Plants that assemble appliances and electrical cabinets still drive most M4 screws by hand. The work tires people, and screws are missed. These plants need a floor-standing six-axis robot arm with a screwdriving head, which sets screws from above and from the side and can later carry another tool. It runs two shifts in a hall with dust and loose screws, but no washing down. Its leads must not snag on fixtures. The arm must not drop when power fails, and an axis that runs away must be stopped at the end of its travel (ISO 10218-1).

The plant's cabinet supplies six 200 V three-phase servo outputs, and a 24 V supply. Air at 6 bar is wanted at the wrist.

The maker is a small machine builder with a turning and milling shop. No single tool may cost over 15,000 dollars, and two fitters assemble every arm.

| Target | Value |
|---|---|
| Volume | 300 a year |
| Payload at the tool flange | 6 kg |
| Reach, vertical axis to flange face | at least 1,250 mm |
| Turning about the vertical axis | at least 300° |
| Speed of the three main axes | at least 120°/s |
| Repeatability at the flange | ±0.2 mm |
| Mass with head, for a 100 kg crane | at most 80 kg |
| Screwdriving | 1 N m; 5 mm of height error taken up |
| Bit | 1/4 inch, ISO 1173 C 6.3 |
| Tool flange | ISO 9409-1-40-4-M6 |
| Floor plate, from the vertical axis | M16 at x −114, y ±98 and x 98, y ±116; 8 mm pins at x 0, y ±125 |
| Cost to make, without cabinet | 12,000 dollars |

**Design reasoning**

**Reach and the torque it asks**

I start with the stretched arm, because it sets the drives. The shoulder lies 107 mm ahead of the vertical axis. The elbow lies 580 mm along the upper arm and 130 mm ahead of it, so √(580² + 130²) = 594 mm away. Axis 5 is another 620 mm on, and the flange 119 mm beyond that. Together that is 107 + 594 + 620 + 119 = 1,440 mm.

The payload alone then asks 6 × 9.81 × 1.33 = 78 N m of the shoulder. With links and head I estimate 296 N m at axis 2 and 115 N m at axis 3. A 750 W servo gives 2.39 N m. Through a 164:1 cycloidal reducer, less a fifth for losses, that is 314 N m, and I rate axis 2 at 310. A 400 W motor would give 167 N m there and fail. On axis 3 the 400 W motor gives 1.27 × 119 × 0.8 = 121 N m, rated 120; a 150 W motor would stop at 46.

At the wrist I take 6 kg at the flange and 3.5 kg of flange and head at half the head's length. With the wrist body and the 42 mm offset of axis 6, that makes about 18 N m. Axis 4 gives 21 N m and axis 5 gives 20. Axis 6 carries only what hangs aside, at most 3.5 × 9.81 × 0.107 = 3.7 N m, against 12.5.

Axis 1 lifts nothing. It is rated 190 N m, with a 570 N m peak. The stretched arm has an inertia of roughly 40 kg m², so it reaches 140°/s in about 0.17 s.

Cycloidal reducers carry axes 1 to 3, where stops and starts hit hardest. Strain-wave units, which are light, carry axes 4 to 6. Each of the six axis motors has a spring brake. At the shoulder the brake sees 296 / 164 = 1.8 N m and holds 3.8; at the elbow it sees 1.0 and holds 1.6.

**Fifteen leads through turning joints**

Six motors need two leads each, the head needs two cables, and the wrist an air tube. Outside the arm they would be the first thing to catch a fixture, so I run them inside. The bundle is 25 mm across.

That decides the joints. Overhung joints would need hollow reducers at axes 2, 3 and 5 too. A fork puts the reducer on the near side and lets the leads pass through a hollow trunnion on the far one, so only axes 1 and 4 need hollow units. The fork also shares side loads. Axis 1's 570 N m peak, taken as a couple over the 112 mm between the shoulder's reducer and its support bearing, is 5.1 kN at most.

A coaxial motor on axis 1 would block the centre. Its motor therefore stands 65 mm aside in the turret and drives a 76-tooth gear with 28 teeth, 99:1 in all. A steel pipe with a PTFE liner of 29 mm bore carries the leads up the middle.

Robot cable bears 360° a metre, so 170° each way needs 170 / 0.36 = 472 mm of free lead. The pipe is 114 mm long and alone would give 1,500° a metre. I therefore lay the bundle in a free loop inside the turret, which I estimate brings the shortest lead to 560 mm. Axes 3, 4 and 5 get loops too; axis 4's 210 / 0.36 = 583 mm is not yet shown. All of them need cycling before release.

At the elbow a coaxial motor would stand 75 + 16 + 114 = 205 mm out from the middle plane. I lay it across the arm instead, 140 mm back toward the shoulder, and drive the reducer by a toothed belt. The cover then ends at 140 mm. Axis 5 is built the same way.

**Nine castings**

The mass limit asks for aluminium. Milled from solid, the turret alone would start as a block of 333 × 274 × 302 mm, about 74 kg. Welded boxes would cost the two fitters time and need straightening, and a die for a link this size breaks the tooling limit. At 300 a year I choose sand castings in A356, with 1.2 to 2° of draft, most walls 5 to 6 mm thick, and milled seats. The forks' gaps and the hollow insides are cored.

Strength does not set the wall. An ellipse drawn inside the upper arm's section has a modulus of 73,000 mm³, so axis 2's full 930 N m peak makes 13 MPa, against about 60 that A356-T6 bears in fatigue. Pouring and stiffness set it; seams and fork roots still need sums. Junctions and bosses freeze last, so they need risers and chills, and the first castings must be sectioned there.

The upper arm is three castings, joined by spigots with screws and retaining compound. Rings, hub and trunnions are turned, with their fits cut in one chucking where they must run true. Motor plates and flat lids are laser-cut. The covers are moulded ABS. To keep to the cost aim, one elbow mould and one wrist mould each serve both sides. The guard and coupler racks are printed in nylon, which needs no tool.

Oiled felt closes the seams of axes 2 to 6 and a lip seal closes axis 1. Reducers and bearings have seals of their own.

**Running into the ends**

A steel dog on axis 1 pushes a slider into polyurethane springs, 2° past the working range. Axis 2 meets polyurethane blocks of 60 × 26 × 34 mm, and axes 3 and 5 have buffers or pads. Axis 4 turns further than one turn, so a floating pin shares its travel between two grooves. About the shoulder, the stretched arm with head and payload has roughly 33 kg m², so at 160°/s it brings ½ × 33 × 2.79² = 128 J. I estimate that the rear shoulder pad takes 110 to 150 J, so it may bottom out. The front one is the same block only 60 mm along the arm, where axis 2's 930 N m peak adds 930 / 60 = 15.5 J for every millimetre it gives way. Both must become bigger blocks, the front one further out on a nose of the turret, sized for those 128 J plus what the motor and the arm's weight add while they give way; that costs some swing at both ends.

By the same measure, 2 to 3 J a cubic centimetre, the other buffers are too small as well. Axis 1 brings ½ × 40 × 2.44² = 119 J to a spring of 46 cm³, good for about 95 to 130 J, and its motor's peak adds 570 / 85 = 6.7 J a millimetre. Axis 3 carries about 8 kg m² and brings ½ × 8 × 2.97² = 35 J to 9 cm³ at one end and 13 at the other, good for 20 to 35 J. Axis 5 carries about 0.32 kg m² and brings ½ × 0.32 × 6.54² = 7 J to a pad that takes 4. These too must become bigger or harder, sized with their motors' push. Axis 4, with the wrist bent, brings about ½ × 0.32 × 7.85² = 10 J to a bare steel pin, which needs cushions.

**Setting a screw**

A 26 mm gear motor gives 1.2 N m at 300 rpm. The bit holder slides 6 mm on its shaft against a spring of 2.85 N/mm. It is pressed in by 7 mm when fitted and 13 mm at the end, so it pushes with 20 to 37 N. Camera, distance sensor and screw sensor sit on the head, and a force sensor stands between head and flange.

**Putting it together and looking after it**

The base comes first, with pipe, stop and the axis 1 reducer. The first loom is clipped in its loop on the open gear lid before the turret comes down. The upper arm, elbow and forearm follow, and the wrist arrives as a bench-built unit. The looms part at racks under the far elbow and wrist covers. The air tube ends in a self-closing outlet under the wrist.

Four M8 eye bolts and a spreader lift the arm. A link must be propped before its motor or belt comes off. The axis 4 belt is the awkward one: the harness runs through it, so the elbow couplers are parted and the forearm drawn out.

**Against the brief**

- Payload 6 kg: not yet shown. Axes 2 and 3 have only 4 to 5% in hand at full stretch, on estimated masses and without the cable retractor named below. The sums put the payload's centre on the flange's face, with the head still on; about 30 mm further out uses up axis 5. To be summed again with the links as drawn, then tested.
- Reach: met, 1,440 mm.
- Turning: met, 340°.
- Speed: met by the ratings, at 140, 160 and 170°/s. Lifting the full load stretched at 120°/s takes 296 × 2.09 / 0.8 = 773 W from a 750 W motor, so that is for short moves.
- Repeatability: to be tested. The axis 1 gears have 0.16 mm of play at 47.5 mm radius; divided by 36.57, that is 0.13 mm in all at the flange.
- Mass: my budget is 63 kg, but the links as designed add up to about 72 kg. The limit of 80 is met as drawn, with 8 kg for the pieces still missing; the budget is not, so the links must be lightened.
- Screwdriving: met, 1.2 N m and 6 mm, as long as the arm follows the screw down. Axis 5 reaches 0° and 90°, for side and top.
- Bit, tool flange and floor plate: met; the interfaces are as given.
- Snagging: met from base to forearm, missed at the wrist, where two tool cables, 720 and 620 mm long, hang free. A sprung retractor on the forearm must hold both loops close to the wrist; half a metre from the elbow, each kilogram of it takes 4.9 of the 5 N m that axis 3 has in hand, so it must weigh well under one.
- Power failure: holding is met by the brakes' ratings; how far the arm sinks before they close must be measured. End stops: missed at axes 1, 2, 3 and 5, whose springs, buffers and pads are too small, and at axis 6, which has none; axis 4's pin lacks cushions and a strength sum. Axis 6 needs a floating stop pin like axis 4's, which leaves it less than a full turn each way; there is room only for a thinner one, whose strength must be checked.
- Two shifts, dust and lead life: to be tested. The fork felts are squeezed only 0.5 mm in 4. The reducers' life must be worked out. A loose screw can wedge in the 6 mm between the upper arm's root and the turret, which needs a wiper.
- Supply: met, with six 200 V motors, and 24 V for brakes and head. Air at the wrist: the pressure lost in the 2.5 mm bore must be worked out.
- Volume and tooling: sand patterns, laser cutting and printing suit 300 a year. The moulds must be quoted against the 15,000 dollars, and the two fitters' hours timed.
- Cost: not costed; the parts list must be priced against the 12,000 dollars. Sand casting, shared moulds, the same 750 W motor on two axes and one reducer size for axes 5 and 6 serve it.

Two more compromises remain. The wrist's 42 mm offset makes axis 5 lopsided, −95° to +142°. The axis 1 stop rod has only about 8.5 mm of M16 thread, so it is set at 10 N m and clamps nothing.

The arm as modelled below still lacks the lighter links, the better pads, buffers and springs, axis 4's cushions, the wiper, the retractor and the axis 6 pin; all of them must be in before I release it.

design.py (build123d, millimetres) builds the pieces and their assembly, and ends with product, the parts list, where each made piece names the folder of its shop programs. Its other words: bodies: what moves as one, the first standing still; joins: how the copies of a body hold; joints: a tree, each at 0 in the pose drawn; stops: copies that meet at the end of a range; couples: gears, screws, belts and cables; followers: pushed along until they touch; springs: their two ends; cables: drawn only; order: each copy with the way it comes from, and how far; show: about six seconds of the product at work; stands: false if it is held, hung or bolted down; mounted: what a wall, door or bench holds; pushed: stays until it is moved on; yearly: how many are made in a year; spec: the ratings, loads, sizes and flows of such a product; drives: what moves each axis; tools: tool points with their payload. Part 1 of 7:

FILE: design.py
"""Six-axis industrial arm, 6 kg, with a screwdriving head.

Every link has its own frame, with y across the arm. The near side (-y) carries reducers and belts, the far side the harness.
"""

import functools
import math

from build123d import *


# ---- Axes ----
SHOULDER_X, SHOULDER_Z = 107, 352  # axis 2, from axis 1 and the floor
ELBOW_X, ELBOW_Z = 130, 580  # axis 3, ahead of and along the upper arm
ROLL_Z = 20  # axis 4 above axis 3
FOREARM = 620  # axis 3 to axis 5
TWIST_X, FLANGE_Z = 42, -119  # axis 6 and the flange's face, from axis 5
SLEW, LEAN, DROOP = -11, 18, 23

# ---- Shop sizes ----
DRAFT, WALL = 1.2, 6  # castings
LEAD = 0.5  # lead-in chamfers
PLAY, SPIGOT_PLAY, WIDE_PLAY, PRESS, BEARING_FLOAT = 0.04, 0.08, 0.15, 0.06, 0.02  # on the diameter: a pilot, a long and a wide spigot, a press fit, a floating bearing (H7)
PITCH = {2.5: 0.45, 3: 0.5, 4: 0.7, 5: 0.8, 6: 1, 8: 1.25, 10: 1.5, 16: 2}
CLEARANCE = {2.5: 2.9, 3: 3.4, 4: 4.5, 5: 5.5, 6: 6.6, 8: 9, 10: 11}
COUNTERBORE = {2.5: 5.5, 3: 6.5, 4: 8, 5: 10, 6: 11, 8: 15, 10: 18}
CAP_HEAD = {2.5: (4.5, 2), 3: (5.5, 2.5), 4: (7, 3), 5: (8.5, 4), 6: (10, 5), 8: (13, 6), 10: (16, 8), 16: (24, 14)}  # ISO 4762: head, key
SUNK_HEAD = 2.24  # ISO 10642: head to thread
DRILL_POINT = 118
ZERO_PIN, ZERO_FORK, ZERO_DEEP = 4, 3, 3.5  # reamed holes for mastering: a pin goes through the far cheek at axes 2, 3 and 5, a two-pin fork across the seam at axes 1, 4 and 6
BUFFER_D, BUFFER_STUD, BUFFER_GAP = 20, 8, 0.7  # polyurethane, with an M6 stud; every buffer is this far from touching at the end of its axis's range
O_CORD, O_GROOVE = 2, (2.7, 1.5)  # O-rings, and the width and depth of their grooves
SNAP_RINGS = {120: (4, 116, 4.15, 6, 11, 13.1), 70: (2.5, 67, 2.65, 4.5, 6.6, 8.1), 50: (2, 47, 2.15, 4.5, 5.1, 6.9)}  # DIN 471: thickness, groove, its width, edge, back, lugs
SHIM = 1  # keeps a snap ring off its bearing's seal
GREASE_THREAD, NIPPLE_H, RELIEF_H = 5.5, 10, 3  # M6 x 1 taper
DOWEL_SLOT = (1, 0.02)  # a dowel that only clocks stands in a slot, so much longer than wide and wider than itself
FORK_LEAD = 1.2  # chamfer inside the cheeks' rims

# ---- Base ----
FOOT_BACK, FOOT_CORNER, FOOT_NOSE, FOOT_Y, FOOT_T = -138, 116, 168, 140, 18
ANCHORS, ANCHOR_D, ANCHOR_SPOT, SPOT_DEEP = [(x, side * y) for x, y in ((-114, 98), (98, 116)) for side in (-1, 1)], 18, 32, 2  # M16
DRUM_R, BASE_H = 118, 110
BOX_X, BOX_Y, BOX_H = -133, 66, 106
PAD_X, PAD_Y, PAD_H = (-88, 36), 122.5, 85
GUSSET_T, SIDE_GUSSET_X, SIDE_GUSSET_H = 9, -24, 52
BASE_FLOOR, BASE_SEAT_Z, BASE_BOSS_R = (32, 44), (31, 41), 76
BASE_MOUTH_R, BELLY_R, BELLY_DEPTH, BELLY_PCD = 96, 108, 6, 205
FLOOR_RIBS, FLOOR_RIB_T, FLOOR_RIB_Z = (0, 45, 90, 135, 225, 270, 315), 10, 9  # the cables pass at the back
GUARD_R, CABLE_WAY_Y, CABLE_WAY_Z = (101, 106), 42, 11  # a wall parts the connector box from all that turns
FOOT_PINS, FOOT_PIN = [(0, -125), (0, 125)], (8, 10)  # reamed, for the floor plate's locating pins
SLEW_SEAL = (190, 210, 10)
PANEL, PANEL_WINDOW, PANEL_Z = (116, 74), (104, 58), 61
STOP_BOX_X, STOP_BOX_Y = (60, 70), 70  # inside and outside; it holds the end stop of axis 1 and the cells
HATCH, HATCH_T, HATCH_WINDOW, HATCH_Y, HATCH_Z = (124, 68), 4, (104, 47), 166, 68
STOP_ROD, STOP_ROD_BORE, STOP_ROD_SPOT, STOP_ROD_Y, STOP_ROD_Z = (16, 140), 16.25, 27, 116, 68  # the plain shank of a cap screw, which clamps nothing and is set with 10 N m and thread locker
STOP_SPRING, STOP_PRELOAD = (17, 40, 45), 0.5  # polyurethane tube: bore, outside, length
SLIDER_Y, SLIDER_Z, FINGER_Y, FINGER_TOP = (97, 142), (45, 86), 78, 55
DOG_R, DOG_T, DOG_HALF, DOG_ANGLE, TOOTH_Z, TOOTH_HALF = (76, 92.5), 8, 22, 270, 46, 4  # tooth and finger meet at 172 degrees each way
RECEPTACLES, AIR_INLET, EARTH_STUD = ((22, 0, 45), (-24, -12, 27), (-38, 16, 20)), (-10, 19), (-46, -20)  # motors, encoders and tool on the panel: y, z, thread
PANEL_THREAD, HOOD_END, HOODS = 9, 27, ((42, 15), (25, 8))  # the hoods of the first two let their leads out downward: diameter, mouth
EARTH_NUT = (5, 8, 4.7)  # ISO 4032; the installer's earth lug goes between the two
CELL, CELL_X, CELL_EAR, CLAMP_WIDTH = (17, 33.5), -15, 23, 14  # ER17335, from the hatch's middle
CELL_PAD, CELL_LIFT, CELL_LEDGE = (32, 30, 4), 2.6, (24, 12)  # foam, free and squeezed; the clamp's tongue under the cells
BOARD, BOARD_X, BOARD_HOLES, BOARD_LIFT = (26, 36, 1.6), 27, [(-8.5, 13.5), (8.5, -13.5)], 3
CELL_PLUGS, ENCODER_PLUG = [(-3, 7), (5, 7)], (0, -8)  # on the board
PLATE_SIZE, PLATE_X, PLATE_Z = (64, 42), -36, 56  # rating plate
SHEET = 2

# ---- Axis 1 ----
RING_R, RING_Z, RING_GROOVE_R = 122.5, (112, 134), 118
RING_FLANGE_R, RING_FLANGE_Z = 133, (138, 147)
TURRET_SCREW_R, TURRET_SCREW_ANGLES = 128, (115, 165, -165, -115)
TURRET_SIDE_ANGLES = (55, 85, -85, -55)  # low heads beside the cheeks, where a straight driver passes
TURRET_DOWEL, TURRET_DOWEL_R, TURRET_DOWEL_ANGLES = (8, 22), 126, (30, -30)
SLEW_GREASE_IN, SLEW_GREASE_OUT, SLEW_ZERO_ANGLE = (38, 135), (165, 125), 35  # grease goes in under the reducer (radius, angle) and out at the side of the ring (angle, z)
REMOTE_NIPPLE, REMOTE_THREAD, GREASE_ELBOW = (-115, 45), (10, 13), (9, 12, -36)  # on the connector box's far side: x, z; the elbow's drop, reach and turn
CARRIER_O_RING, RING_O_RING, LID_O_RING, MOTOR_O_RING = 88, 146, 220, 74  # their bores
SLEW_FLANGE_Z, SLEW_TOP = (74, 90), 102  # hollow cycloidal reducer, size 27C
SLEW_D, SLEW_BODY_D, SLEW_CARRIER_D, SLEW_CASE_PCD, SLEW_CARRIER_PCD = 181, 150, 140, 166, 110
GEAR_MODULE, GEAR_TEETH, PINION_TEETH, GEAR_Z, GEAR_PCD, GEAR_PILOT = 1.25, 76, 28, (108, 122), 52, 62
SLEW_MOTOR_X = -GEAR_MODULE * (GEAR_TEETH + PINION_TEETH) / 2
GEAR_ROOM_R, GEAR_LID_R, GEAR_LID_Z, GEAR_LID_PCD = 88, 112, (128, 138), 202
PIPE_D, PIPE_BORE, PIPE_TOP, PIPE_SEAL = 36, 32, 142, (36, 47, 7)
LINER_BORE, LINER_PROUD, LINER_PRESS = 29, 2, 0.15
PINION_Z, PINION_HUB = (106, 123, 133), 31

# ---- Turret and axis 2 ----
TURRET_FLANGE_R, TURRET_FLANGE_Z, TURRET_SEAT_Z, SCALLOP = 137, (139, 158.5), 154, (40, 141.5)
TURRET_R, DECK_Z, CHIN_X, CHIN_Z, BACK_SLOPE = 119, 286, 98, 178, 50
SHOULDER_R, ROOT_Y, FORK_GAP, FORK_Y = 88, 51.5, 53, 95
LAND_BORE = 140  # the near cheek is set back inside its seal's land
SHOULDER_SWING, SWING_ROOM = (-85, 120), 94  # of the upper arm, from upright
WINDOW, WINDOW_X, WINDOW_Z = (32, 43), -2, 189
LUG_X, LUG_Y, LUG_Z = -75, 76, 319
FRONT_EYE_Y, EYE_BOSS, EYE_SPOT = 72, (24, 14), (22, 2)  # a second pair of lifting threads, on the cheeks' tops, where an eye bolt DIN 580 M8 turns clear of the arm
REAR_STOP, FRONT_STOP = (211, 86.9), (60, 88.2)  # where the upper arm meets a pad at each end of its swing: along it, and off its middle
PAD, PAD_CORNER, PAD_SOLE, PAD_HOLES = (26, 60, 34), 8, 4, [(0, -16), (0, 16)]
FLOOR_BEYOND = (-2.5, 9.5)  # the fork's floor falls away by this angle, for the pads' stroke
ROOT_WEB, TUBE_WEB, WEB_T = (45, 66), (-48, 211), 12  # cast behind the places that meet the pads: edge, z
LIFT_ZERO_R, PULLER_NOTCH, PULLER_DEEP, PULLER_R, PULLER_ANGLES = 79.5, 16, 22, 72, (20, 200)  # in the far cheek
LIFT_GREASE, GREASE_WAY = (200, 10), 8  # the outlet in the root: angle, y; the way through the reducer
SERVICE_X, SERVICE_Z, SERVICE_DEEP, SERVICE_LEDGE = -60.5, 261.5, 8, 7  # the lid over the motor of axis 1, sunk in the fork's floor
SERVICE_LID, SERVICE_WINDOW, SERVICE_SCREWS = (108, 103), (94, 84), (36, 46.5)
SHOULDER_LOBE, SHOULDER_LOBE_ANGLE = 48, 233
COVER_BOSS = (10, 10)  # under an M4 screw of the shoulder's covers, no heavier than the wall can feed: diameter, depth
SHOULDER_COVER = dict(r=(75, 72), length=SHOULDER_LOBE, high=22, skirt=5, inset=25, eye=47, screw=4,
                      screws=[(-29, -57), (-59, 25), (-5, 64), (92, 43), (92, -43)])
SHOULDER_CAP = dict(r=(84, 82), length=SHOULDER_LOBE, high=78, skirt=22, inset=27, eye=0, screw=4,
                    screws=[(-80, 0), (-25, 76), (-25, -76), (104, 52), (104, -52)])
HUB_MOUTH, HUB_D, HUB_NOSE, HUB_PCD, HUB_SEAT_Y, HUB_PIN = 116, 113, 86, 100, 66, (6, 20)
LIFT_D, LIFT_BODY_D, LIFT_REAR_D, LIFT_OUTPUT_D, LIFT_CASE_PCD, LIFT_OUTPUT_PCD, LIFT_PILOT = 159, 133, 110, 118, 146, 68, 32  # cycloidal reducer, size 42N
LIFT_BOLTS, LIFT_CASE_BOLTS = 9, 16  # M10 in its output, M6 through its case
HUB_O_RING, CASE_O_RING = 40, 130
LIFT_Y = dict(output=-50, flange=-36, seat=-18, body=2, rear=14, wall=16, motor=24)
LIFT_BEARING, LIFT_BEARING_Y = (120, 150, 16), 77  # 6824
LIFT_TRUNNION_D, LIFT_TRUNNION_BORE, LIFT_TRUNNION_PCD, LIFT_TRUNNION_Y, LIFT_SLOT = 148, 112, 135, 44, 46
HARNESS_HOLE, HARNESS_HOLE_AT = 36, 103  # in the far cheek
GROMMET_NECK, GROMMET_BAND = (25, 31, 18), (9, 0.7)  # bore, outside, height; the band clamp round it
GUARD_POST, GUARD_H, GUARD_SKIN, GUARD_SEAT, INSERT = 95, 21.5, 2, 5, (5, 8)  # the guard over the tail of motor 2, and its M4 inserts

# ---- Upper arm: sections are (half depth, half width, corner) ----
LOW_SEAM, HIGH_SEAM = 130, 400
COLLAR_SECTION, LOW_SECTION, HIGH_SECTION = (92, ROOT_Y, 41), (88, 49, 40), (83, 60, 48)
ROOT_ROWS, TUBE_ROWS = ((10, (84, 46, 22)), (LOW_SEAM, COLLAR_SECTION)), ((LOW_SEAM + 24, LOW_SECTION), (HIGH_SEAM, HIGH_SECTION))
LOW_SPIGOT, LOW_SPIGOT_Z, HIGH_SPIGOT, HIGH_SPIGOT_Z = (83, 42.5, 33), 100, (75, 51, 40), 364
LOW_SCREW_Z, LOW_SCREW_X, LOW_CORNER_X = 113, 35, 70
HIGH_SCREW_Z, HIGH_SCREW_X = 378, (-48, -21, 21)
PORT_D, PORT_Z = 25, 176
LABEL, LABEL_Z = (56, 148), 279
FIXTURE_HOLES = [(-50, 141), (29, 141)]

# ---- Head and axis 3 ----
ELBOW_R, ELBOW_LOBE_R, ELBOW_LOBE, ELBOW_LOBE_ANGLE = 79, 71, 132, 220
HOUSING_Y, HEAD_GAP, HEAD_Y = 62.5, 64, 120
BRIDGE_R, HEAD_SEAT_Y, HEAD_MOUTH_R = 102, 75, (56, 50)
ELBOW_COVER = dict(r=(68, 63), length=ELBOW_LOBE, high=20, skirt=4, inset=21, eye=44, screw=4,
                   screws=[(-38, -47), (3, 60.5), (166, 44), (153, -51), (134, 39)], dimples=[(58, 6, 6, 1), (2, -40, 3, 1), (0, 0, 6, 0.3)])
ELBOW_BELT, ELBOW_BELT_Y = 140, 101  # between centres: belt 400-5M
ELBOW_PLATE_R, ELBOW_PLATE_SCREWS, PLATE_T, SLOT_TRAVEL = 48.5, [(115, 39), (115, -39), (134, -39)], 5, 2
ELBOW_BEARING = (70, 90, 10)  # 6814
ELBOW_SWING = (-150, 42)
ELBOW_STOP_R, ELBOW_STOP_Y, ELBOW_STOP_ANGLE, ELBOW_RIB_Y, BUFFER_H = 90, 52.5, 70, 60.5, 30  # the face of the buffer on the housing's far side, which ends the swing upward
ANVIL_R, ANVIL_T, ANVIL_Y, ANVIL_CLEAR = (82, 103), 27, 45, 6  # what it meets, inside the cheek, and the gap to the housing's blend
NECK_STOP, NECK_BUFFER_Y, NECK_BUFFER_H, NECK_POCKET_R = (97, -55.4), 12.5, 20, 14  # two buffers at the top of the head's neck end it downward, against this x and z of the housing
ELBOW_ZERO = (64, 198)  # radius and angle in the far cheek
ELBOW_FLANGE_BORE = 36

# ---- Elbow housing and axis 4: x from axis 3 ----
BARREL_R, HOUSING_R, HOUSING_END = 77, 72, 172
BLEND_AT, BLEND_R, BLEND_Y = (22, -25), (64, 76), (57, 36)  # the barrel swells into the forearm: offset and angle of its middle, side and rim
HOUSING_ROWS = [(-52, 30, -28, 72, 22), (-40, 40, -44, 85, 26), (-10, 43, -54, 89, 26), (60, 45, -56, 89, 28),  # x, half width, bottom, top, corner
                (110, 57, -55, 90, 46), (145, 71, -52, 92, 66), (HOUSING_END, HOUSING_R, -52, 92, 69)]
LID_X, LID_Y, LID_Z, LID_T = (-26, 108), 32, 93, 3
LID_WINDOW, LID_SCREWS = (100, 40), (56, 21)
COLLAR_R, COLLAR_END = (69, 67), 203
COLLAR_SPIGOT, COLLAR_BORE, COLLAR_BACK, COLLAR_SEAT = 128, 110, 142, 190
COLLAR_SCREW_X, COLLAR_SCREW_ANGLES = 157, (-42, 13, 167, 222)  # from the near side, upward
COLLAR_PLUG_X = 188  # a screw on top plugs the thread for a hose holder
ROLL_BELT, ROLL_BELT_X, ROLL_PLATE_R, ROLL_PLATE_ANGLES = 38.2, 149.5, 58.5, (0, 20, 160, 180)  # belt 174-3GT
ROLL_SWING, ROLL_STOP = 210, 214  # each way; a floating pin runs half of that in a groove of the collar, and half in one of the tube
ROLL_PIN, ROLL_PIN_R, ROLL_GROOVE, STOP_RING = (8, 10), 50.5, (8.6, 4.1), (70.3, 114, 1.5)
TUBE_X, TUBE_R = (205, 416), (62, 53)
TUBE_SOCKET, TUBE_SOCKET_DEPTH, TUBE_WEB_X = 94, 26, (212, 219)
SLEEVE_D, SLEEVE_BORE, SLEEVE_HUB = 20, 17, 40
SLEEVE_FLANGE, SLEEVE_RECESS = (44, 2), (45, 2.2)  # the flange is shut in between the tube's web and the reducer's output
TUBE_SCREW_X, TUBE_SCREW_ANGLES = 405, (-28, 5, 52, 128, 208, 270)
TUBE_LABEL, TUBE_LABEL_X, TUBE_LABEL_DEEP = (114, 40), 326, 0.6
TUBE_NICK, TUBE_NICK_AT, TUBE_NICK_DEEP = (3, 12), (384, 2), 1.8  # a slot at the label's end

# ---- Wrist carrier and axis 5: x from axis 5 ----
CARRIER_BACK = TUBE_X[1] - FOREARM
WRIST_R, WRIST_LOBE, BODY_Y, CARRIER_GAP, CARRIER_Y = 54.5, 122, 46.5, 48, 75
CARRIER_SEAT_Y, CARRIER_MOUTH_R, SLOT_R, SLOT_LIP_X = 55, 43, 110, -103
WRIST_PCD, WRIST_SCREW_ANGLE = 74, math.radians(105)  # the cover's front screws stand over two of the reducer's holes
WRIST_COVER = dict(r=(47, 47), length=WRIST_LOBE, high=11, skirt=3, inset=10, eye=0, screw=3,
                   screws=[(WRIST_PCD / 2 * math.cos(angle), WRIST_PCD / 2 * math.sin(angle)) for angle in (WRIST_SCREW_ANGLE, -WRIST_SCREW_ANGLE)] + [(139, 32), (139, -32)])
WRIST_SWING = (-95, 142)  # from straight, just short of the carrier each way: the wrist body's offset makes it lopsided
WRIST_BELT, WRIST_BELT_Y = 138, 75.5  # belt 336-3GT
WRIST_BEARING = (50, 65, 7)  # 6810
WRIST_PLATE_R, WRIST_PLATE_SCREWS = 42, [(121, 32), (121, -32)]
WRIST_STOP_R, WRIST_GROOVE, WRIST_PAD = 41.5, (11, 11), (14, 9, 10)  # the end stop: a dog in the near cheek runs in a groove of the wrist body, with a pad in each end
WRIST_DOG_NOSE, WRIST_DOG_PLATE, WRIST_DOG_X, WRIST_DOG_HOLES = (9, 10), (21, 32, 4), -51, [(-55, -10), (-55, 10)]
WRIST_ZERO_R, WRIST_FLANGE_BORE, WRIST_DRIVER_WAY = 43.5, 24, 62.5
PLUG_ROOM = (-128, 14, -42)  # under the carrier, where the force sensor's plug comes when that stop gives: x, half width, z
SOCKET_X, SOCKET_Y, SADDLE_X, OUTLET_X = -114, 28, -80, -84
SOCKET_TURN, OUTLET_Y, OUTLET_THREAD, OUTLET_LONG = 55, 64, 10, 21
ZERO_PLUG_Y, ZERO_PLUG_ANGLE = -62, 20  # a screw in the near cheek's nose plugs the thread for a calibration target

# ---- Wrist body and axis 6 ----
BODY_R, COLUMN_R, BODY_TOP, BODY_END = 52.5, 46, 70, -85
NOSE_X, NOSE_Y, NOSE_Z = 92, 23, (-52, 50)
NOSE_LID, NOSE_WINDOW, NOSE_LID_Z = (32, 86), (18, 56), -2
NOSE_GASKET_T, NOSE_GAP = 8, 5  # closed-cell foam, free and squeezed
MOUNT_D, MOUNT_Z, MOUNT_SCREW_Z = 81, (-67, -47), -62
MOUNT_SCREW_ANGLES = (-122, -66, -24, 24, 66, 122)
TOP_PLUG, TOP_PLUG_X = 25, 68
OUTPUT_RING_R, OUTPUT_RING_Z, FLANGE_R, FLANGE_PCD, FLANGE_T, FLANGE_PILOT = 45, (-108, -89), 42, 72, 6, 30
ISO_SPIGOT, ISO_RECESS, ISO_PCD, ISO_DOWEL = 50, 25, 40, 6  # ISO 9409-1-40-4-M6

# ---- Screwdriving head: from the flange's face ----
SENSOR_R, SENSOR_Z, NECK_R, NECK_END = 45, (-17, 4.5), 42, -33
BLOCK_X, BLOCK_Y, BLOCK_END, BLOCK_LID_END = (-41, 25), 26, -105, -92
BLOCK_POCKET, BLOCK_POCKET_Z, BLOCK_FLOOR_Y = (44, 40), -68, 14
TONGUE_Y, TONGUE_TOP, SPINDLE_X, SPINDLE_HALF = 16, -56, 107, 22
SHOULDER_STEP, LEG_END, CHEEK_X, CHEEK_T = (112, -78), -181, 43, 4
CHEEK_SCREWS = [(54, -71), (54, -88), (79, -92), (124, -94), (90, -168)]
SPINDLE_MOTOR = dict(d=26, length=82, pilot=14, shaft=6, shaft_length=19, pcd=21)
NOSE_SIDE, NOSE_BLOCK_END, NOSE_END, NOSE_SCREWS, NOSE_BEARING = 32, -214, -232, (12, 12), (12, 21, 5)
HOLDER_END, BIT_END, BIT_HEX = -249, -264, 6.35  # 1/4 inch bit, ISO 1173 C 6.3
FLOAT, STEM_D, STEM_Z, DRIVE_PIN, DRIVE_PIN_Z = 6, 9, (-231, -204), (3, 14), -226.5  # the holder slides on the shaft's stem, driven by a pin in a slot
FLOAT_SPRING = dict(wire=1.1, outer=12, active_coils=4, free_length=22, fitted_length=15)  # 20 to 37 N
TOOL_DOWEL, SENSOR_DOWEL_X, BLOCK_DOWEL_X = (4, 10), 36, 26
BRIDGE_X, BRIDGE_Y, BRIDGE_Z, BRIDGE_POSTS = (45, 112), 17, (-31, -26), [(51, -10), (106, -10)]
TOOL_SOCKET_XY, BEACON_XY, CAMERA_XY = (71, -2), (88, 6), (-12, -8)
STEPS, STEPS_Y = [(2, -135), (24, -163), (53, -172)], (-8, 12)  # one stepped bracket for the small black fittings under the block
RANGER_XZ, LAMP_XZ, AMPLIFIER_Z, FIBRE_Z, AMPLIFIER_T = (45, -143), (28, -114), -103, -160, 13
TIE_MOUNT, TIE_MOUNTS_XZ, SPARE_THREADS_XZ = (14, 7, 4), [(55, -132), (61, -168)], [(29, -158), (80, -161)]
HEAT_SINK, HEAT_SINK_Z, FINS = (40, 40, 6), -77, 10
VENT, VENT_XZ, CHEEK_HOLE, CHEEK_SEAM = 10, (102, -74), (99, -105, 3), (1.6, 0.4)
GLAND_THREAD, GLAND_LONG, SHELL_D, SHELL_REACH = (8, 5), 16, 15, 13

# ---- Harness ----
ROUND_COUPLER, FLAT_COUPLER = (10, 36), (8, 10, 36)  # screened, for signals; chambered, for power: either half passes the sleeve of axis 4 beside the other leads
BASE_CLIP_X, BASE_CLIP_Y = -64, 11
SLEW_CLIP_XY, SLEW_POST = (-26, 70), 10
SLEW_LOOP, SLEW_LOOP_R = [(100, 12, 156), (71, -86, 216), (-14, -42, 236), (0, 0, 166)], 45  # the free loop round axis 1, from the turret's clip to the pipe: its corners and their radius
SLEW_LOOP_START_X, RETURN_X, RETURN_Z = 54, -62, 212  # its first corner, ahead of that clip; behind the clip the leads turn up and come back
ELBOW_LOOP, ELBOW_LOOP_R, ELBOW_LOOP_END = [(9, 32, 18), (-3, -3, 61), (-42, -10, 43), (-58, -10, 16)], 30, 65  # the free loop of axis 3, in the housing: its corners, their radius, and how far behind the housing's clip it ends
ELBOW_BEND_R, BRANCH_AT, RISE_AT, RISE_END_X = 26, 21, 40, 115  # the bend into the elbow's trunnion; ahead of the housing's clip the leads of motor 4 branch off, and the others rise to axis 4
ROLL_LOOP, ROLL_LOOP_R, ROLL_LOOP_END = [(224, 0, 0), (298, 12, 45), (356, -54, 28), (259, -17, -65), (321, 39, -22)], 30, 19  # that of axis 4, in the forearm tube, up to the carrier's clip
WRIST_LOOP, WRIST_LOOP_R, WRIST_LOOP_ENDS = [(7, 8, 15), (36, -38, 54), (81, -17, 27), (81, 20, -31), (24, 30, -44)], 22, (37, 26)  # that of axis 5, round the motor of axis 6, between its two clips
ELBOW_LAY, ROLL_LAY = 150, 135  # the angle by which the leads are laid round each other along the loops of axes 3 and 4
ELBOW_LINE_ANGLE, ELBOW_LINE_Y, ELBOW_LINE_END = 228, 98.5, 160  # the harness's run along the far elbow cheek, out from axis 3
ELBOW_CLIPS_AT, ELBOW_POSTS, ELBOW_RACK_AT, RACK_PITCH, RACK_R = (36, 130), (8, 15), 82, 13, 20
HOUSING_CLIP_XZ, CARRIER_CLIP_X, CARRIER_FLAT_Z, CARRIER_POST = (12, -22), -215, 38, 30
WRIST_LINE_Z, WRIST_CLIP_X, WRIST_RACK_X, WRIST_RACK_PITCH, WRIST_POSTS, BODY_CLIP_XZ = 10, -46, -88, 12, (8, 20), (-14, 10)
RACK_T, RACK_FOOT, CLIP_FOOT, CLIP_WIDE = 16, 4, 1.2, 10
RACK_PLAY, RACK_GRIP, RACK_BEAD = 0.4, 0.1, (5, 6)  # each half of a coupler is pushed through a narrow bead in its pocket, reamed if round, so far from the middle

# ---- Bought drives, to catalogue sizes ----
MOTOR_80 = dict(side=80, across=104, length=122, flange=8, pilot=70, pcd=90, screw=5, holes=4, shaft=19, out=35, key=6, brake=30, encoder=22, end_screw=5, sockets=(15, 12))
MOTOR_60 = dict(side=60, across=80, length=114, flange=7, pilot=50, pcd=70, screw=4, holes=4, shaft=14, out=30, key=5, brake=28, encoder=20, end_screw=5, sockets=(15, 12), tail=-11)
MOTOR_40 = dict(side=40, across=54, length=101, flange=5, pilot=30, pcd=46, screw=4, holes=2, shaft=8, out=25, key=3, brake=28, encoder=18, end_screw=3, sockets=(13, 10))
MOTOR_40_LONG = dict(MOTOR_40, length=113)
CYCLOID_110 = dict(d=110, flange=16, pcd=102, spigot=92, nose=85, length=46, out_pcd=77, screw=4, shaft=14, bore=0, end=42)
WAVE_20 = dict(d=90, flange=16, pcd=84, spigot=76, nose=70, length=22, out_pcd=62, screw=3, shaft=30, bore=21, end=45)
WAVE_17 = dict(d=80, flange=10, pcd=WRIST_PCD, spigot=66, nose=60, length=24, out_pcd=54, screw=3, shaft=8, bore=0, end=25)
WAVE_17_HUB = dict(WAVE_17, shaft=18, bore=8, end=15, mouth=42, recess=48)  # open toward its motor, whose shaft carries the wave generator
HUB_WEB = 4  # under the end screw of a wave generator or input gear
WAVE_HOLES, WAVE_RECESS = {"pcd": 12, "out_pcd": 16}, 26
PULLEY_24_5 = dict(teeth=24, pitch=5, form="5M", bore=14, key=5, belt=10, hub=26, long=10)
PULLEY_24_3 = dict(teeth=24, pitch=3, form="3GT", bore=8, key=3, belt=9, hub=16, long=7)
PULLEY_40_3 = dict(teeth=40, pitch=3, form="3GT", bore=30, key=0, belt=9, hub=40, long=9, hub_flange=True)
PULLEY_20_3 = dict(teeth=20, pitch=3, form="3GT", bore=8, key=3, belt=6, hub=15, long=7)
SEAL_LIP, SEAL_STEP, FORK_FELT, END_FELT = 4, 2, 4, 5  # oiled felt keeps dust out of the seams, in rooms of 3.5 and 4; reducers and bearings have their own seals
STRETCH = 0.021  # a soft plug's oversize

# ======== Sketches and features that many pieces share ========

def polar(r, angle, x=0, y=0):
    return x + r * math.cos(math.radians(angle)), y + r * math.sin(math.radians(angle))


def bolt_circle(pcd, count, first=0):
    return [polar(pcd / 2, first + 360 * k / count) for k in range(count)]


def four(x, y):
    return [(-x, -y), (x, -y), (x, y), (-x, y)]


def turned_to(points, angle, x=0, y=0):
    """Points of a plane, turned by angle and laid at x, y."""
    return [polar(v, angle + 90, *polar(u, angle, x, y)) for u, v in points]


def on_z(points, z, out=1):
    """Places on a face square to z; the z of each place points out of the face."""
    return [Plane((x, y, z), x_dir=(1, 0, 0), z_dir=(0, 0, out)).location for x, y in points]


def on_y(points, y, out):
    return [Plane((x, y, z), x_dir=(1, 0, 0), z_dir=(0, out, 0)).location for x, z in points]


def on_x(points, x, out):
    return [Plane((x, y, z), x_dir=(0, 1, 0), z_dir=(out, 0, 0)).location for y, z in points]


def round_z(r, angle, z, x=0):
    """A place on a drum about z, looking outward."""
    u, v = polar(r, angle)
    return Plane((x + u, v, z), x_dir=(0, 0, 1), z_dir=(u, v, 0)).location


def sunk(places, depth):
    return [place * Pos(0, 0, -depth) for place in places]


ALONG_X = Plane((0, 0, 0), x_dir=(0, 1, 0), z_dir=(1, 0, 0))
ALONG_Y = Plane((0, 0, 0), x_dir=(1, 0, 0), z_dir=(0, 1, 0))
FLIP = Rot(180, 0, 0)


def outline(points):
    """A polygon; a third number rounds that corner."""
    with BuildSketch() as sketch:
        with BuildLine():
            Polyline(*[p[:2] for p in points], close=True)
        make_face()
        for x, y, r in (p for p in points if len(p) > 2 and p[2]):
            fillet(sketch.vertices().sort_by_distance((x, y, 0))[0], r)
    return sketch.face()


def box_outline(length, width, corner=0, x=0, y=0):
    return outline([(x + u, y + v, corner) for u, v in four(length / 2, width / 2)])


def disc(r, x=0, y=0):
    return Face(Wire.make_circle(r, Plane((x, y, 0))))


def hexagon(flats):
    """With two corners on x."""
    return outline([polar(flats / math.sqrt(3), 60 * k) for k in range(6)])


def oval(r0, r1, length, angle=0, x=0, y=0):
    """Two circles and their tangents; the second lies length away, at angle."""
    flank = math.degrees(math.acos((r0 - r1) / length))
    with BuildSketch() as sketch:
        with BuildLine():
            first = ThreePointArc(polar(r0, flank), (-r0, 0), polar(r0, -flank))
            second = ThreePointArc(polar(r1, -flank, length), (length + r1, 0), polar(r1, flank, length))
            Line(first @ 1, second @ 0)
            Line(second @ 1, first @ 0)
        make_face()
    return Pos(x, y) * Rot(0, 0, angle) * sketch.face()


def dowel_slot(d, angle, x, y):
    """It points at the fit that sets the place, and takes up the scatter of their distance."""
    long, r = DOWEL_SLOT[0], (d + DOWEL_SLOT[1]) / 2
    return oval(r, r, long, angle, *polar(-long / 2, angle, x, y))


def sector(r0, r1, half):
    """Part of a ring, half to each side of +x."""
    with BuildSketch() as sketch:
        with BuildLine():
            inner, outer = (ThreePointArc(polar(r, -half), (r, 0), polar(r, half)) for r in (r0, r1))
            Line(inner @ 0, outer @ 0)
            Line(inner @ 1, outer @ 1)
        make_face()
    return sketch.face()


def pin_track(r, width, pin, start, end):
    """A bent slot whose ends stop a pin at these angles."""
    spare = math.degrees((width - pin) / 2 / r)
    with BuildSketch() as sketch:
        SlotArc(Edge.make_three_point_arc(polar(r, start + spare), polar(r, (start + end) / 2), polar(r, end - spare)), width)
    return sketch.face()


def section(depth, width, corner, x=0):
    """A link's section, by halves; its ends lean 2 degrees from the parting line at y = 0."""
    lean = width * math.tan(math.radians(2))
    return outline([(x + depth, 0), (x + depth - lean, width, corner), (x - depth + lean, width, corner),
                    (x - depth, 0), (x - depth + lean, -width, corner), (x + depth - lean, -width, corner)])


def less(sizes, wall):
    return tuple(size - wall for size in sizes)


def chamfered(profile):
    """A turned profile of (r, z), with a chamfer at each corner that has a third number."""
    points = []
    for before, (r, z, *size), after in zip(profile[-1:] + profile[:-1], profile, profile[1:] + profile[:1]):
        for other in (before, after) if size else ():
            share = size[0] / math.hypot(other[0] - r, other[1] - z)
            points.append((r + (other[0] - r) * share, z + (other[1] - z) * share))
        if not size:
            points.append((r, z))
    return points


def lathe(profile, on=Plane.XY, mode=Mode.ADD, rounded=False):
    """Revolves (r, z) about the normal of on; third numbers are chamfers, or radii if rounded."""
    face = outline(profile if rounded else chamfered(profile))
    revolve(on.location * (Plane.XZ * face), Axis(on.origin, on.z_dir), mode=mode)


def rod(d, z0, z1, on=Plane.XY, mode=Mode.ADD):
    extrude(on.offset(z0) * disc(d / 2), z1 - z0, dir=on.z_dir, mode=mode)


def upright(face, z0, z1, mode=Mode.ADD, taper=0):
    extrude(Plane.XY.offset(z0) * face, z1 - z0, dir=(0, 0, 1), taper=taper, mode=mode)


def across(face, y0, y1, mode=Mode.ADD, taper=0):
    """Extrudes a side view (x, z) from y0 to y1."""
    extrude(Plane.XZ.offset(-y0) * face, abs(y1 - y0), dir=(0, math.copysign(1, y1 - y0), 0), taper=taper, mode=mode)


def along(face, x0, x1, mode=Mode.ADD):
    """Extrudes an end view (y, z) from x0 to x1."""
    extrude(Plane.YZ.offset(x0) * face, x1 - x0, dir=(1, 0, 0), mode=mode)


PLAIN = "a clearance, which takes no lead-in"


def seat(place, *steps):
    """A stepped bore of (diameter, depth) from a face, with a lead-in at each step but those marked PLAIN."""
    profile, top = [(0, 1), (steps[0][0] / 2 + LEAD, 1)], 0
    for d, depth, *plain in steps:
        profile += [(d / 2, -top), (d / 2, -depth)] if plain else [(d / 2 + LEAD, -top), (d / 2, -top - LEAD), (d / 2, -depth)]
        top = depth
    lathe(profile + [(0, -top)], Plane(place), Mode.SUBTRACT)


def bore_all(places, profile):
    cutter = Solid.revolve(Plane.XZ * outline(profile), 360, Axis.Z)
    add([place * cutter for place in places], mode=Mode.SUBTRACT)


def drilled(places, d, depth, above=0):
    bore_all(places, [(0, above), (d / 2, above), (d / 2, -depth), (0, -depth)])


def pointed(places, d, depth):
    """Blind holes that end in the drill's point."""
    bore_all(places, [(0, 1), (d / 2, 1), (d / 2, -depth), (0, -depth - d / 2 / math.tan(math.radians(DRILL_POINT / 2)))])


def tapped(places, m, depth, through=False, above=0):
    """Threads at their major diameter; under a blind one the core drill goes three pitches on."""
    core, end = (m - PITCH[m]) / 2, depth + 3 * PITCH[m]
    tip = [(0, -depth)] if through else [(core, -depth), (core, -end), (0, -end - core / math.tan(math.radians(DRILL_POINT / 2)))]
    bore_all(places, [(0, above), (m / 2, above), (m / 2, -depth), *tip])


def grease_ports(places, depth):
    """An M6 thread, whose core drill goes on into the grease room."""
    drilled(places, 6 - PITCH[6], depth)
    drilled(places, 6, GREASE_THREAD + 2, above=1)


def cleared(places, m, depth, head=0, above=0):
    """Clearance holes, counterbored head deep."""
    r, wide = CLEARANCE[m] / 2, COUNTERBORE[m] / 2
    mouth = [(wide, above), (wide, -head), (r, -head)] if head else [(r, above)]
    bore_all(places, [(0, above), *mouth, (r, -depth), (0, -depth)])


def countersunk(places, m, depth):
    r, wide = CLEARANCE[m] / 2, SUNK_HEAD * m / 2
    bore_all(places, [(0, 2), (wide + 2, 2), (r, r - wide), (r, -depth), (0, -depth)])


def o_groove(bore):
    """Inner and outer radius of the groove for an O-ring in a face."""
    return (bore + O_CORD - O_GROOVE[0]) / 2, (bore + O_CORD + O_GROOVE[0]) / 2


def face_groove(place, bore):
    (r0, r1), deep = o_groove(bore), O_GROOVE[1]
    lathe([(r0, 0), (r0, -deep), (r1, -deep), (r1, 0)], Plane(place), Mode.SUBTRACT)


def pilot_groove(r, z):
    """Profile points, z rising, of the groove for an O-ring in a pilot."""
    half, floor = O_GROOVE[0] / 2, r - O_GROOVE[1]
    return [(r, z - half), (floor, z - half), (floor, z + half), (r, z + half)]


def fork_leads(r, gap, start, arc, x=0, z=0):
    """Adds to a fork's gap the chamfers inside its cheeks' rims, which have the radius r on the middle plane."""
    rim = r - gap * math.tan(math.radians(DRAFT))
    for side in (-1, 1):
        wedge = outline([(rim - FORK_LEAD, side * gap), (rim + 1, side * gap), (rim + 1, side * (gap + FORK_LEAD + 1))])
        revolve(Pos(x, 0, z) * Rot(0, -start, 0) * wedge, Axis((x, 0, z), (0, -1, 0)), arc)


def side_edges(builder, y):
    return builder.edges().filter_by(lambda edge: abs(edge.bounding_box().min.Y - y) + abs(edge.bounding_box().max.Y - y) < 0.01)



TURRET = Rot(0, 0, SLEW)
ARM = TURRET * Pos(SHOULDER_X, 0, SHOULDER_Z) * Rot(0, -LEAN, 0)
HOUSING = ARM * Pos(ELBOW_X, 0, ELBOW_Z) * Rot(0, LEAN + DROOP, 0)
FORE = HOUSING * Pos(0, 0, ROLL_Z)
CARRIER = FORE * Pos(FOREARM, 0, 0)
WRIST = CARRIER * Rot(0, -DROOP, 0)
TOOL = WRIST * Pos(TWIST_X, 0, FLANGE_Z)


# ======== The cast links: each is a skin less a room ========

def foot_outline():
    with BuildSketch() as sketch:
        with BuildLine():
            Polyline((FOOT_CORNER, FOOT_Y), (FOOT_BACK, FOOT_Y), (FOOT_BACK, -FOOT_Y), (FOOT_CORNER, -FOOT_Y))
            ThreePointArc((FOOT_CORNER, -FOOT_Y), (FOOT_NOSE, 0), (FOOT_CORNER, FOOT_Y))
        make_face()
        fillet(sketch.vertices(), 18)
    return sketch.face()


def gusset(root, toe, high):
    """A rib that stands on the foot, from inside a wall at root out to toe."""
    way = Vector(*toe) - Vector(*root)
    with BuildPart() as rib:
        upright(box_outline(way.length + 4, GUSSET_T + 2, 0, way.length / 2 - 2), FOOT_T - 2, high, taper=DRAFT)
        across(outline([(0, high), (way.length - 1, FOOT_T - 1), (way.length + 5, FOOT_T - 1), (way.length + 5, high + 5), (0, high + 5)]), -GUSSET_T, GUSSET_T, Mode.SUBTRACT)
    return Plane((*root, 0), x_dir=way).location * rib.part


def stop_box_outline():
    front = HATCH_Y + 3.5
    return box_outline(2 * STOP_BOX_X[1], front - STOP_BOX_Y, 7, 0, (front + STOP_BOX_Y) / 2)

@functools.cache
def base_skin():
    with BuildPart() as base:
        upright(foot_outline(), 0, FOOT_T, taper=2)
        fillet(base.edges().group_by(Axis.Z)[-1], 2)
        with BuildPart(mode=Mode.PRIVATE) as pads:
            upright(box_outline(PAD_X[1] - PAD_X[0], PAD_Y, 7, sum(PAD_X) / 2, -PAD_Y / 2), 0, PAD_H, taper=DRAFT)
            fillet(pads.edges().group_by(Axis.Z)[-1], 4)
        with BuildPart(mode=Mode.PRIVATE) as box:
            upright(box_outline(100, 2 * BOX_Y + 4, 7, BOX_X + 46.5), 0, BOX_H, taper=DRAFT)
            upright(stop_box_outline(), 0, BOX_H, taper=DRAFT)
            fillet(box.edges().group_by(Axis.Z)[-1], 4)
        add([pads.part, box.part])
        lathe([(0, 10), (DRUM_R + 8, 10), (DRUM_R + 8, FOOT_T - 1), (DRUM_R + 1, FOOT_T + 1, 4), (DRUM_R - 1.2, BASE_H), (0, BASE_H)], rounded=True)
        add(gusset((PAD_X[0] + 3, 7 - PAD_Y), (FOOT_BACK + 16, 10 - FOOT_Y), 74))
        add(gusset((SIDE_GUSSET_X, 1.5 - PAD_Y), (SIDE_GUSSET_X, 3 - FOOT_Y), SIDE_GUSSET_H))
        add(gusset((DRUM_R - 1, 0), (FOOT_NOSE - 10, 0), 64))
    return base.part


def turret_side(wall):
    """The turret from the side: deck, back slope, shoulder barrel and chin."""
    r, slope = SHOULDER_R + 1 - wall, math.radians(BACK_SLOPE)
    back = polar(r, 90 + BACK_SLOPE, SHOULDER_X, SHOULDER_Z)
    reach = Vector(CHIN_X - SHOULDER_X, CHIN_Z - SHOULDER_Z)
    chin_angle = math.degrees(math.atan2(reach.Y, reach.X) + math.acos((SHOULDER_R + 1) / reach.length))
    front = polar(r, chin_angle, SHOULDER_X, SHOULDER_Z)
    knee = (back[0] - (back[1] - DECK_Z + wall) / math.tan(slope), DECK_Z - wall)
    chin = (CHIN_X - wall, front[1] + (front[0] - CHIN_X + wall) / math.tan(math.radians(chin_angle)))
    with BuildSketch() as sketch:
        with BuildLine():
            Polyline(back, knee, (-100, DECK_Z - wall), (-150, DECK_Z - 24 - wall), (-150, 120), (CHIN_X - wall, 120), chin, front)
            ThreePointArc(front, polar(r, 45, SHOULDER_X, SHOULDER_Z), back)
        make_face()
        for corner in (knee, chin, (-100, DECK_Z - wall)):
            fillet(sketch.vertices().sort_by_distance((*corner, 0))[0], 30 + wall)
    return sketch.face()


def turret_body(wall, bottom):
    with BuildPart() as body:
        across(turret_side(wall), 0, -FORK_Y - 5, taper=DRAFT)
        with BuildSketch(Plane.XY.offset(bottom)) as plan:
            Circle(TURRET_R - wall)
            with Locations((150, 0)):
                Rectangle(300, 300)
            Rectangle(600, 2 * (FORK_Y - wall), mode=Mode.INTERSECT)
            fillet(plan.vertices().filter_by(lambda v: v.X < 0), 40 - wall)
        extrude(amount=400, mode=Mode.INTERSECT)
        fillet(body.edges(Select.NEW).filter_by(lambda e: e.center().Z > bottom + 1 and e.center().Y < -1), 3 if wall else 7)
        mirror(about=Plane.XZ)
        with BuildPart() as belly:
            rod(2 * (TURRET_R - wall), bottom, DECK_Z - 50)
            upright(box_outline(100, 200, x=CHIN_X + 30), bottom, DECK_Z, Mode.INTERSECT)
    return body.part


def shoulder_gap(wall=0, beyond=0):
    """Side view of the room in which the upper arm swings between the turret's cheeks."""
    r, (back, front) = SWING_ROOM + wall, (end + more for end, more in zip(SHOULDER_SWING, FLOOR_BEYOND))
    knee = polar(r / math.cos(math.radians((front - back - 180) / 2)), 270 - (back + front) / 2)
    rear, lip = polar(225 + beyond, 90 - back, *knee), polar(110 + beyond, 90 - front, *knee)
    return Pos(SHOULDER_X, SHOULDER_Z) * outline([(*knee, r), lip, (120, lip[1] + 40), (120, 115), (-30, 115), (rear[0], rear[1] + 60), rear])


SERVICE_PLACE = Pos(SERVICE_X, 0, SERVICE_Z)
REAR_PAD, FRONT_PAD = SHOULDER_PADS = [Pos(SHOULDER_X, 0, SHOULDER_Z) * Rot(0, end - 90 * side, 0) * Pos(side * long, 0, -off - BUFFER_GAP - PAD[2])
                                       for side, end, (long, off) in zip((-1, 1), SHOULDER_SWING, (REAR_STOP, FRONT_STOP))]


def pad_outline(more=0, x=0):
    return box_outline(PAD[0] + 2 * more, PAD[1] + 2 * more, PAD_CORNER + more, x)


def service_lid_outline(more=0, beyond=0):
    """Its rear corners follow the turret's round back; the recess runs out there."""
    x, y = SERVICE_LID[0] / 2 + more, SERVICE_LID[1] / 2 + more
    return outline([(-x - beyond, 24 - y), (9 - x - beyond, -y, 4), (x, -y, 4), (x, y, 4), (9 - x - beyond, y, 4), (-x - beyond, y - 24)])


def cover_outline(cover, angle, x=0, z=0, more=0):
    return oval(cover["r"][0] + more, cover["r"][1] + more, cover["length"], angle, x, z)


def cover_screws(cover, angle, y, x=0, z=0, high=0):
    """Where a cover's screws meet its seat; on the far side the same cover is turned over."""
    side = math.copysign(1, y)
    return on_y(turned_to([(s, -side * t) for s, t in cover["screws"]], angle, x, z), y + side * high, side)


SHOULDER = (SHOULDER_X, SHOULDER_Z)
HARNESS_HOLE_XZ = polar(HARNESS_HOLE_AT, SHOULDER_LOBE_ANGLE, *SHOULDER)


@functools.cache
def turret_skin():
    with BuildPart() as turret:
        add(turret_body(0, TURRET_FLANGE_Z[1] - 7))
        with BuildPart() as flange:
            low, high = TURRET_FLANGE_Z
            rod(2 * TURRET_FLANGE_R, low, high)
            along(outline([(-150, low - 1), (150, low - 1), (150, high - 3), (0, high - 0.2), (-150, high - 3)]), -150, 150, Mode.INTERSECT)
        for side in (-1, 1):  # lugs for the lifting eyes
            across(box_outline(46, 56, 6, LUG_X + 23, LUG_Z - 28), 0, side * LUG_Y, taper=DRAFT)
        with BuildPart() as corbel:  # the rear pad stands on the back wall
            seat_x, seat_z = (REAR_PAD * Pos(2 - PAD[0] / 2, 0, 0)).position.X, REAR_PAD.position.Z
            across(outline([(seat_x, seat_z + 6), (seat_x, seat_z - 10), (12 - TURRET_R, seat_z - 60), (20 - TURRET_R, seat_z - 60), (20 - TURRET_R, seat_z + 6)]), 0, 2 - PAD[1] / 2, taper=DRAFT)
            mirror(about=Plane.XZ)
    return turret.part


def barrel(r, half):
    """A joint's barrel about y, with draft to both sides."""
    lathe([(0, -half), (r, -half), (r + half * math.tan(math.radians(DRAFT)), 0), (r, half), (0, half)], Plane((0, 0, 0), x_dir=(0, 0, -1), z_dir=(0, 1, 0)))


@functools.cache
def root_skin():
    with BuildPart() as root:
        loft([Plane.XY.offset(z) * section(*sizes) for z, sizes in ROOT_ROWS], ruled=True)
        barrel(SHOULDER_R, ROOT_Y)
    return root.part


def arm_tube_body(wall):
    rows = [(LOW_SEAM, COLLAR_SECTION), (LOW_SEAM + 16, COLLAR_SECTION), *TUBE_ROWS]
    with BuildPart() as body:
        loft([Plane.XY.offset(z) * section(*less(sizes, wall)) for z, sizes in rows], ruled=True)
    return body.part


ELBOW = (ELBOW_X, ELBOW_Z)
ELBOW_LOBE_XZ = polar(ELBOW_LOBE, ELBOW_LOBE_ANGLE, *ELBOW)
ELBOW_MOTOR_XZ = polar(ELBOW_BELT, ELBOW_LOBE_ANGLE, *ELBOW)
NECK_ROWS = [(HIGH_SEAM, 83, 0), (435, 82, 0), (470, 81, 0), (500, 77, 3), (528, 63, 16), (552, 50, 30)]  # z, half depth, middle
FLARE_XZ, FLARE_R = (14, 479), (73, 50)
FLARE_CORE = [(67, 0), (66.5, 53), (54, HEAD_GAP - 1)]  # the core follows the flare, so that its wall stays even: radius, y


def head_neck(wall):
    with BuildPart() as neck:
        loft([Plane.XY.offset(z - wall * (z > 540)) * section(depth - wall, HIGH_SECTION[1] - wall, min(HIGH_SECTION[2], depth - 8) - wall, x) for z, depth, x in NECK_ROWS])
    return neck.part


def elbow_gap(wall=0):
    """Side view of the room in which the elbow housing swings between the head's cheeks."""
    front = NECK_ROWS[2][1] + 2.5 - wall  # the neck's front leans back from there, for the stroke of its buffers
    with BuildSketch() as sketch:
        add(disc(BRIDGE_R + wall, *ELBOW))
        add(outline([(front, 410 - wall), (ELBOW_X + 60, 440), (ELBOW_X + 60, ELBOW_Z), (front - 20, ELBOW_Z)]))
        add(outline([(-50, 556 - wall), (ELBOW_X, 556 - wall), (ELBOW_X, ELBOW_Z + 70), (20, ELBOW_Z + 40)]))
    return sketch.face()


@functools.cache
def head_skin():
    with BuildPart() as head:
        across(oval(ELBOW_R + 1, ELBOW_LOBE_R + 1, ELBOW_LOBE, ELBOW_LOBE_ANGLE, *ELBOW), 0, -HEAD_Y, taper=DRAFT)
        fillet(side_edges(head, -HEAD_Y), 5)
        with BuildSketch(Plane.XY) as flare:
            with BuildLine():
                Polyline((FLARE_R[1], -88), (0, -88), (0, 0), (FLARE_R[0] + 1.5, 0), (FLARE_R[0], -57))
                ThreePointArc((FLARE_R[0], -57), (58, -69), (FLARE_R[1], -88))
            make_face()
        add(Pos(FLARE_XZ[0], 0, FLARE_XZ[1]) * revolve(axis=Axis.Y, mode=Mode.PRIVATE))
        mirror(about=Plane.XZ)
        add(head_neck(0))
    return head.part


def housing_body(wall, rows=HOUSING_ROWS):
    with BuildPart() as body:
        loft([Plane((x + wall * (x < -45), 0, 0), x_dir=(0, 0, 1), z_dir=(1, 0, 0)) * section((top - bottom) / 2 - wall, half - wall, corner - wall, (top + bottom) / 2)
              for x, half, bottom, top, corner in rows])
    return body.part


def housing_blend(wall):
    """Its far side is cut back to pass the anvil"""
    (r0, r1), (y0, y1), far = less(BLEND_R, wall), less(BLEND_Y, wall), ANVIL_Y - ANVIL_CLEAR - wall
    x, z = polar(*BLEND_AT)
    lathe([(0, -y0), (r0, -y0, 6), (r1, -y1, 20), (r1 + y1 * math.tan(math.radians(DRAFT)), 0), (r1, far, 10), (0, far)], Plane((x, 0, z), x_dir=(-1, 0, 0), z_dir=(0, 1, 0)), rounded=True)


def lid_outline(more=0):
    """The lid on the elbow housing, seen from above; its ends are bowed."""
    (x0, x1), y = LID_X, LID_Y + more
    return outline([(x0 - more, 0), (x0 - more + 2, -y, 10), (x1 + more - 2, -y, 10), (x1 + more, 0), (x1 + more - 2, y, 10), (x0 - more + 2, y, 10)])


@functools.cache
def housing_skin():
    with BuildPart() as housing:
        add(housing_body(0))
        housing_blend(0)
        barrel(BARREL_R, HOUSING_Y)
        upright(lid_outline(), LID_Z - 22, LID_Z)
        face = BUFFER_H - ELBOW_STOP_Y * math.tan(math.radians(DRAFT))  # a rib for the buffer, between barrel and flank
        rib = outline([(40, -face), (ELBOW_STOP_R + 9, -face, 2.5), (ELBOW_STOP_R + 5, -BUFFER_H - 17, 5), (40, -BUFFER_H - 22)])
        across(Rot(0, 0, ELBOW_STOP_ANGLE) * rib, 0, ELBOW_RIB_Y, taper=DRAFT)
    return housing.part


@functools.cache
def forearm_skin():
    with BuildPart() as tube:
        lathe([(0, TUBE_X[0]), (TUBE_R[0], TUBE_X[0]), (TUBE_R[1], TUBE_X[1]), (0, TUBE_X[1])], ALONG_X)
        with BuildPart(mode=Mode.SUBTRACT):  # field for the maker's label
            across(box_outline(*TUBE_LABEL, 6, TUBE_LABEL_X), -TUBE_SOCKET / 2, -TUBE_R[0], taper=5)
            lathe([(0, TUBE_X[0]), *zip(less(TUBE_R, TUBE_LABEL_DEEP), TUBE_X), (0, TUBE_X[1])], ALONG_X, Mode.SUBTRACT)
        skin = TUBE_R[0] + (TUBE_R[1] - TUBE_R[0]) * (TUBE_NICK_AT[0] - TUBE_X[0]) / (TUBE_X[1] - TUBE_X[0])
        across(box_outline(*TUBE_NICK, 1.2, *TUBE_NICK_AT), -skin - 1, TUBE_NICK_DEEP - skin, Mode.SUBTRACT, taper=5)
    return tube.part


CARRIER_ROWS = [(CARRIER_BACK, 53, 53, 51), (-190, 52.6, 54, 50), (-172, 52.2, 60, 47), (-150, 52, 65, 42), (-125, 52, 66, 40)]  # x, half height, half width, corner


@functools.cache
def carrier_skin():
    with BuildPart() as carrier:
        across(oval(WRIST_R + 0.8, WRIST_R + 0.8, WRIST_LOBE, 180), 0, -CARRIER_Y, taper=DRAFT)
        fillet(side_edges(carrier, -CARRIER_Y), 4)
        mirror(about=Plane.XZ)
        loft([Plane((x, 0, 0), x_dir=(0, 0, 1), z_dir=(1, 0, 0)) * section(high, half, corner) for x, high, half, corner in CARRIER_ROWS])
    return carrier.part


def wrist_gap(wall=0):
    """Side view of the slot between the carrier's cheeks."""
    with BuildSketch() as sketch:
        add(disc(SLOT_R + wall))
        add(box_outline(2 * (wall - SLOT_LIP_X), 2 * SLOT_R))  # its lips stand back, for the stroke of the stop's pads
        add(box_outline(200, 2 * WRIST_R + 40, 12, -25), mode=Mode.INTERSECT)
    return sketch.face()


def wrist_hood(wall):
    """The wrist body's top and nose, over the motor of axis 6."""
    r, y, x = COLUMN_R + 0.4 - wall, NOSE_Y - wall, NOSE_X - wall
    flank = math.degrees(math.atan2(y, x - TWIST_X) + math.acos(r / math.hypot(y, x - TWIST_X)))
    view = outline([(-20, -8), (45, -24), (110, NOSE_Z[0] - 10 + wall), (110, NOSE_Z[1] - 7 - wall), (42, BODY_TOP + 3 - wall, 60), (-20, BODY_TOP + 1 - wall)])
    with BuildPart() as hood:
        for side in (-1, 1):
            across(view, 0, side * 60, taper=2)
        with BuildSketch(Plane.XY.offset(-80)) as plan:
            with BuildLine():
                Polyline(polar(r, -flank, TWIST_X), (x, -y), (x, y), polar(r, flank, TWIST_X))
                ThreePointArc(polar(r, flank, TWIST_X), (TWIST_X - r, 0), polar(r, -flank, TWIST_X))
            make_face()
            fillet(plan.vertices().group_by(Axis.X)[-1], 8 - wall)
        extrude(amount=170, mode=Mode.INTERSECT)
        if not wall:
            fillet(hood.edges(Select.NEW).filter_by(lambda e: e.bounding_box().min.Z > 30 and abs(e.center().Y) > 1), 6)
    return hood.part


@functools.cache
def wrist_skin():
    with BuildPart() as body:
        add(wrist_hood(0))
        rod(2 * COLUMN_R - 0.4, BODY_END, 0, Plane((TWIST_X, 0, 0), x_dir=(-1, 0, 0)))
        barrel(BODY_R, BODY_Y)
    return body.part
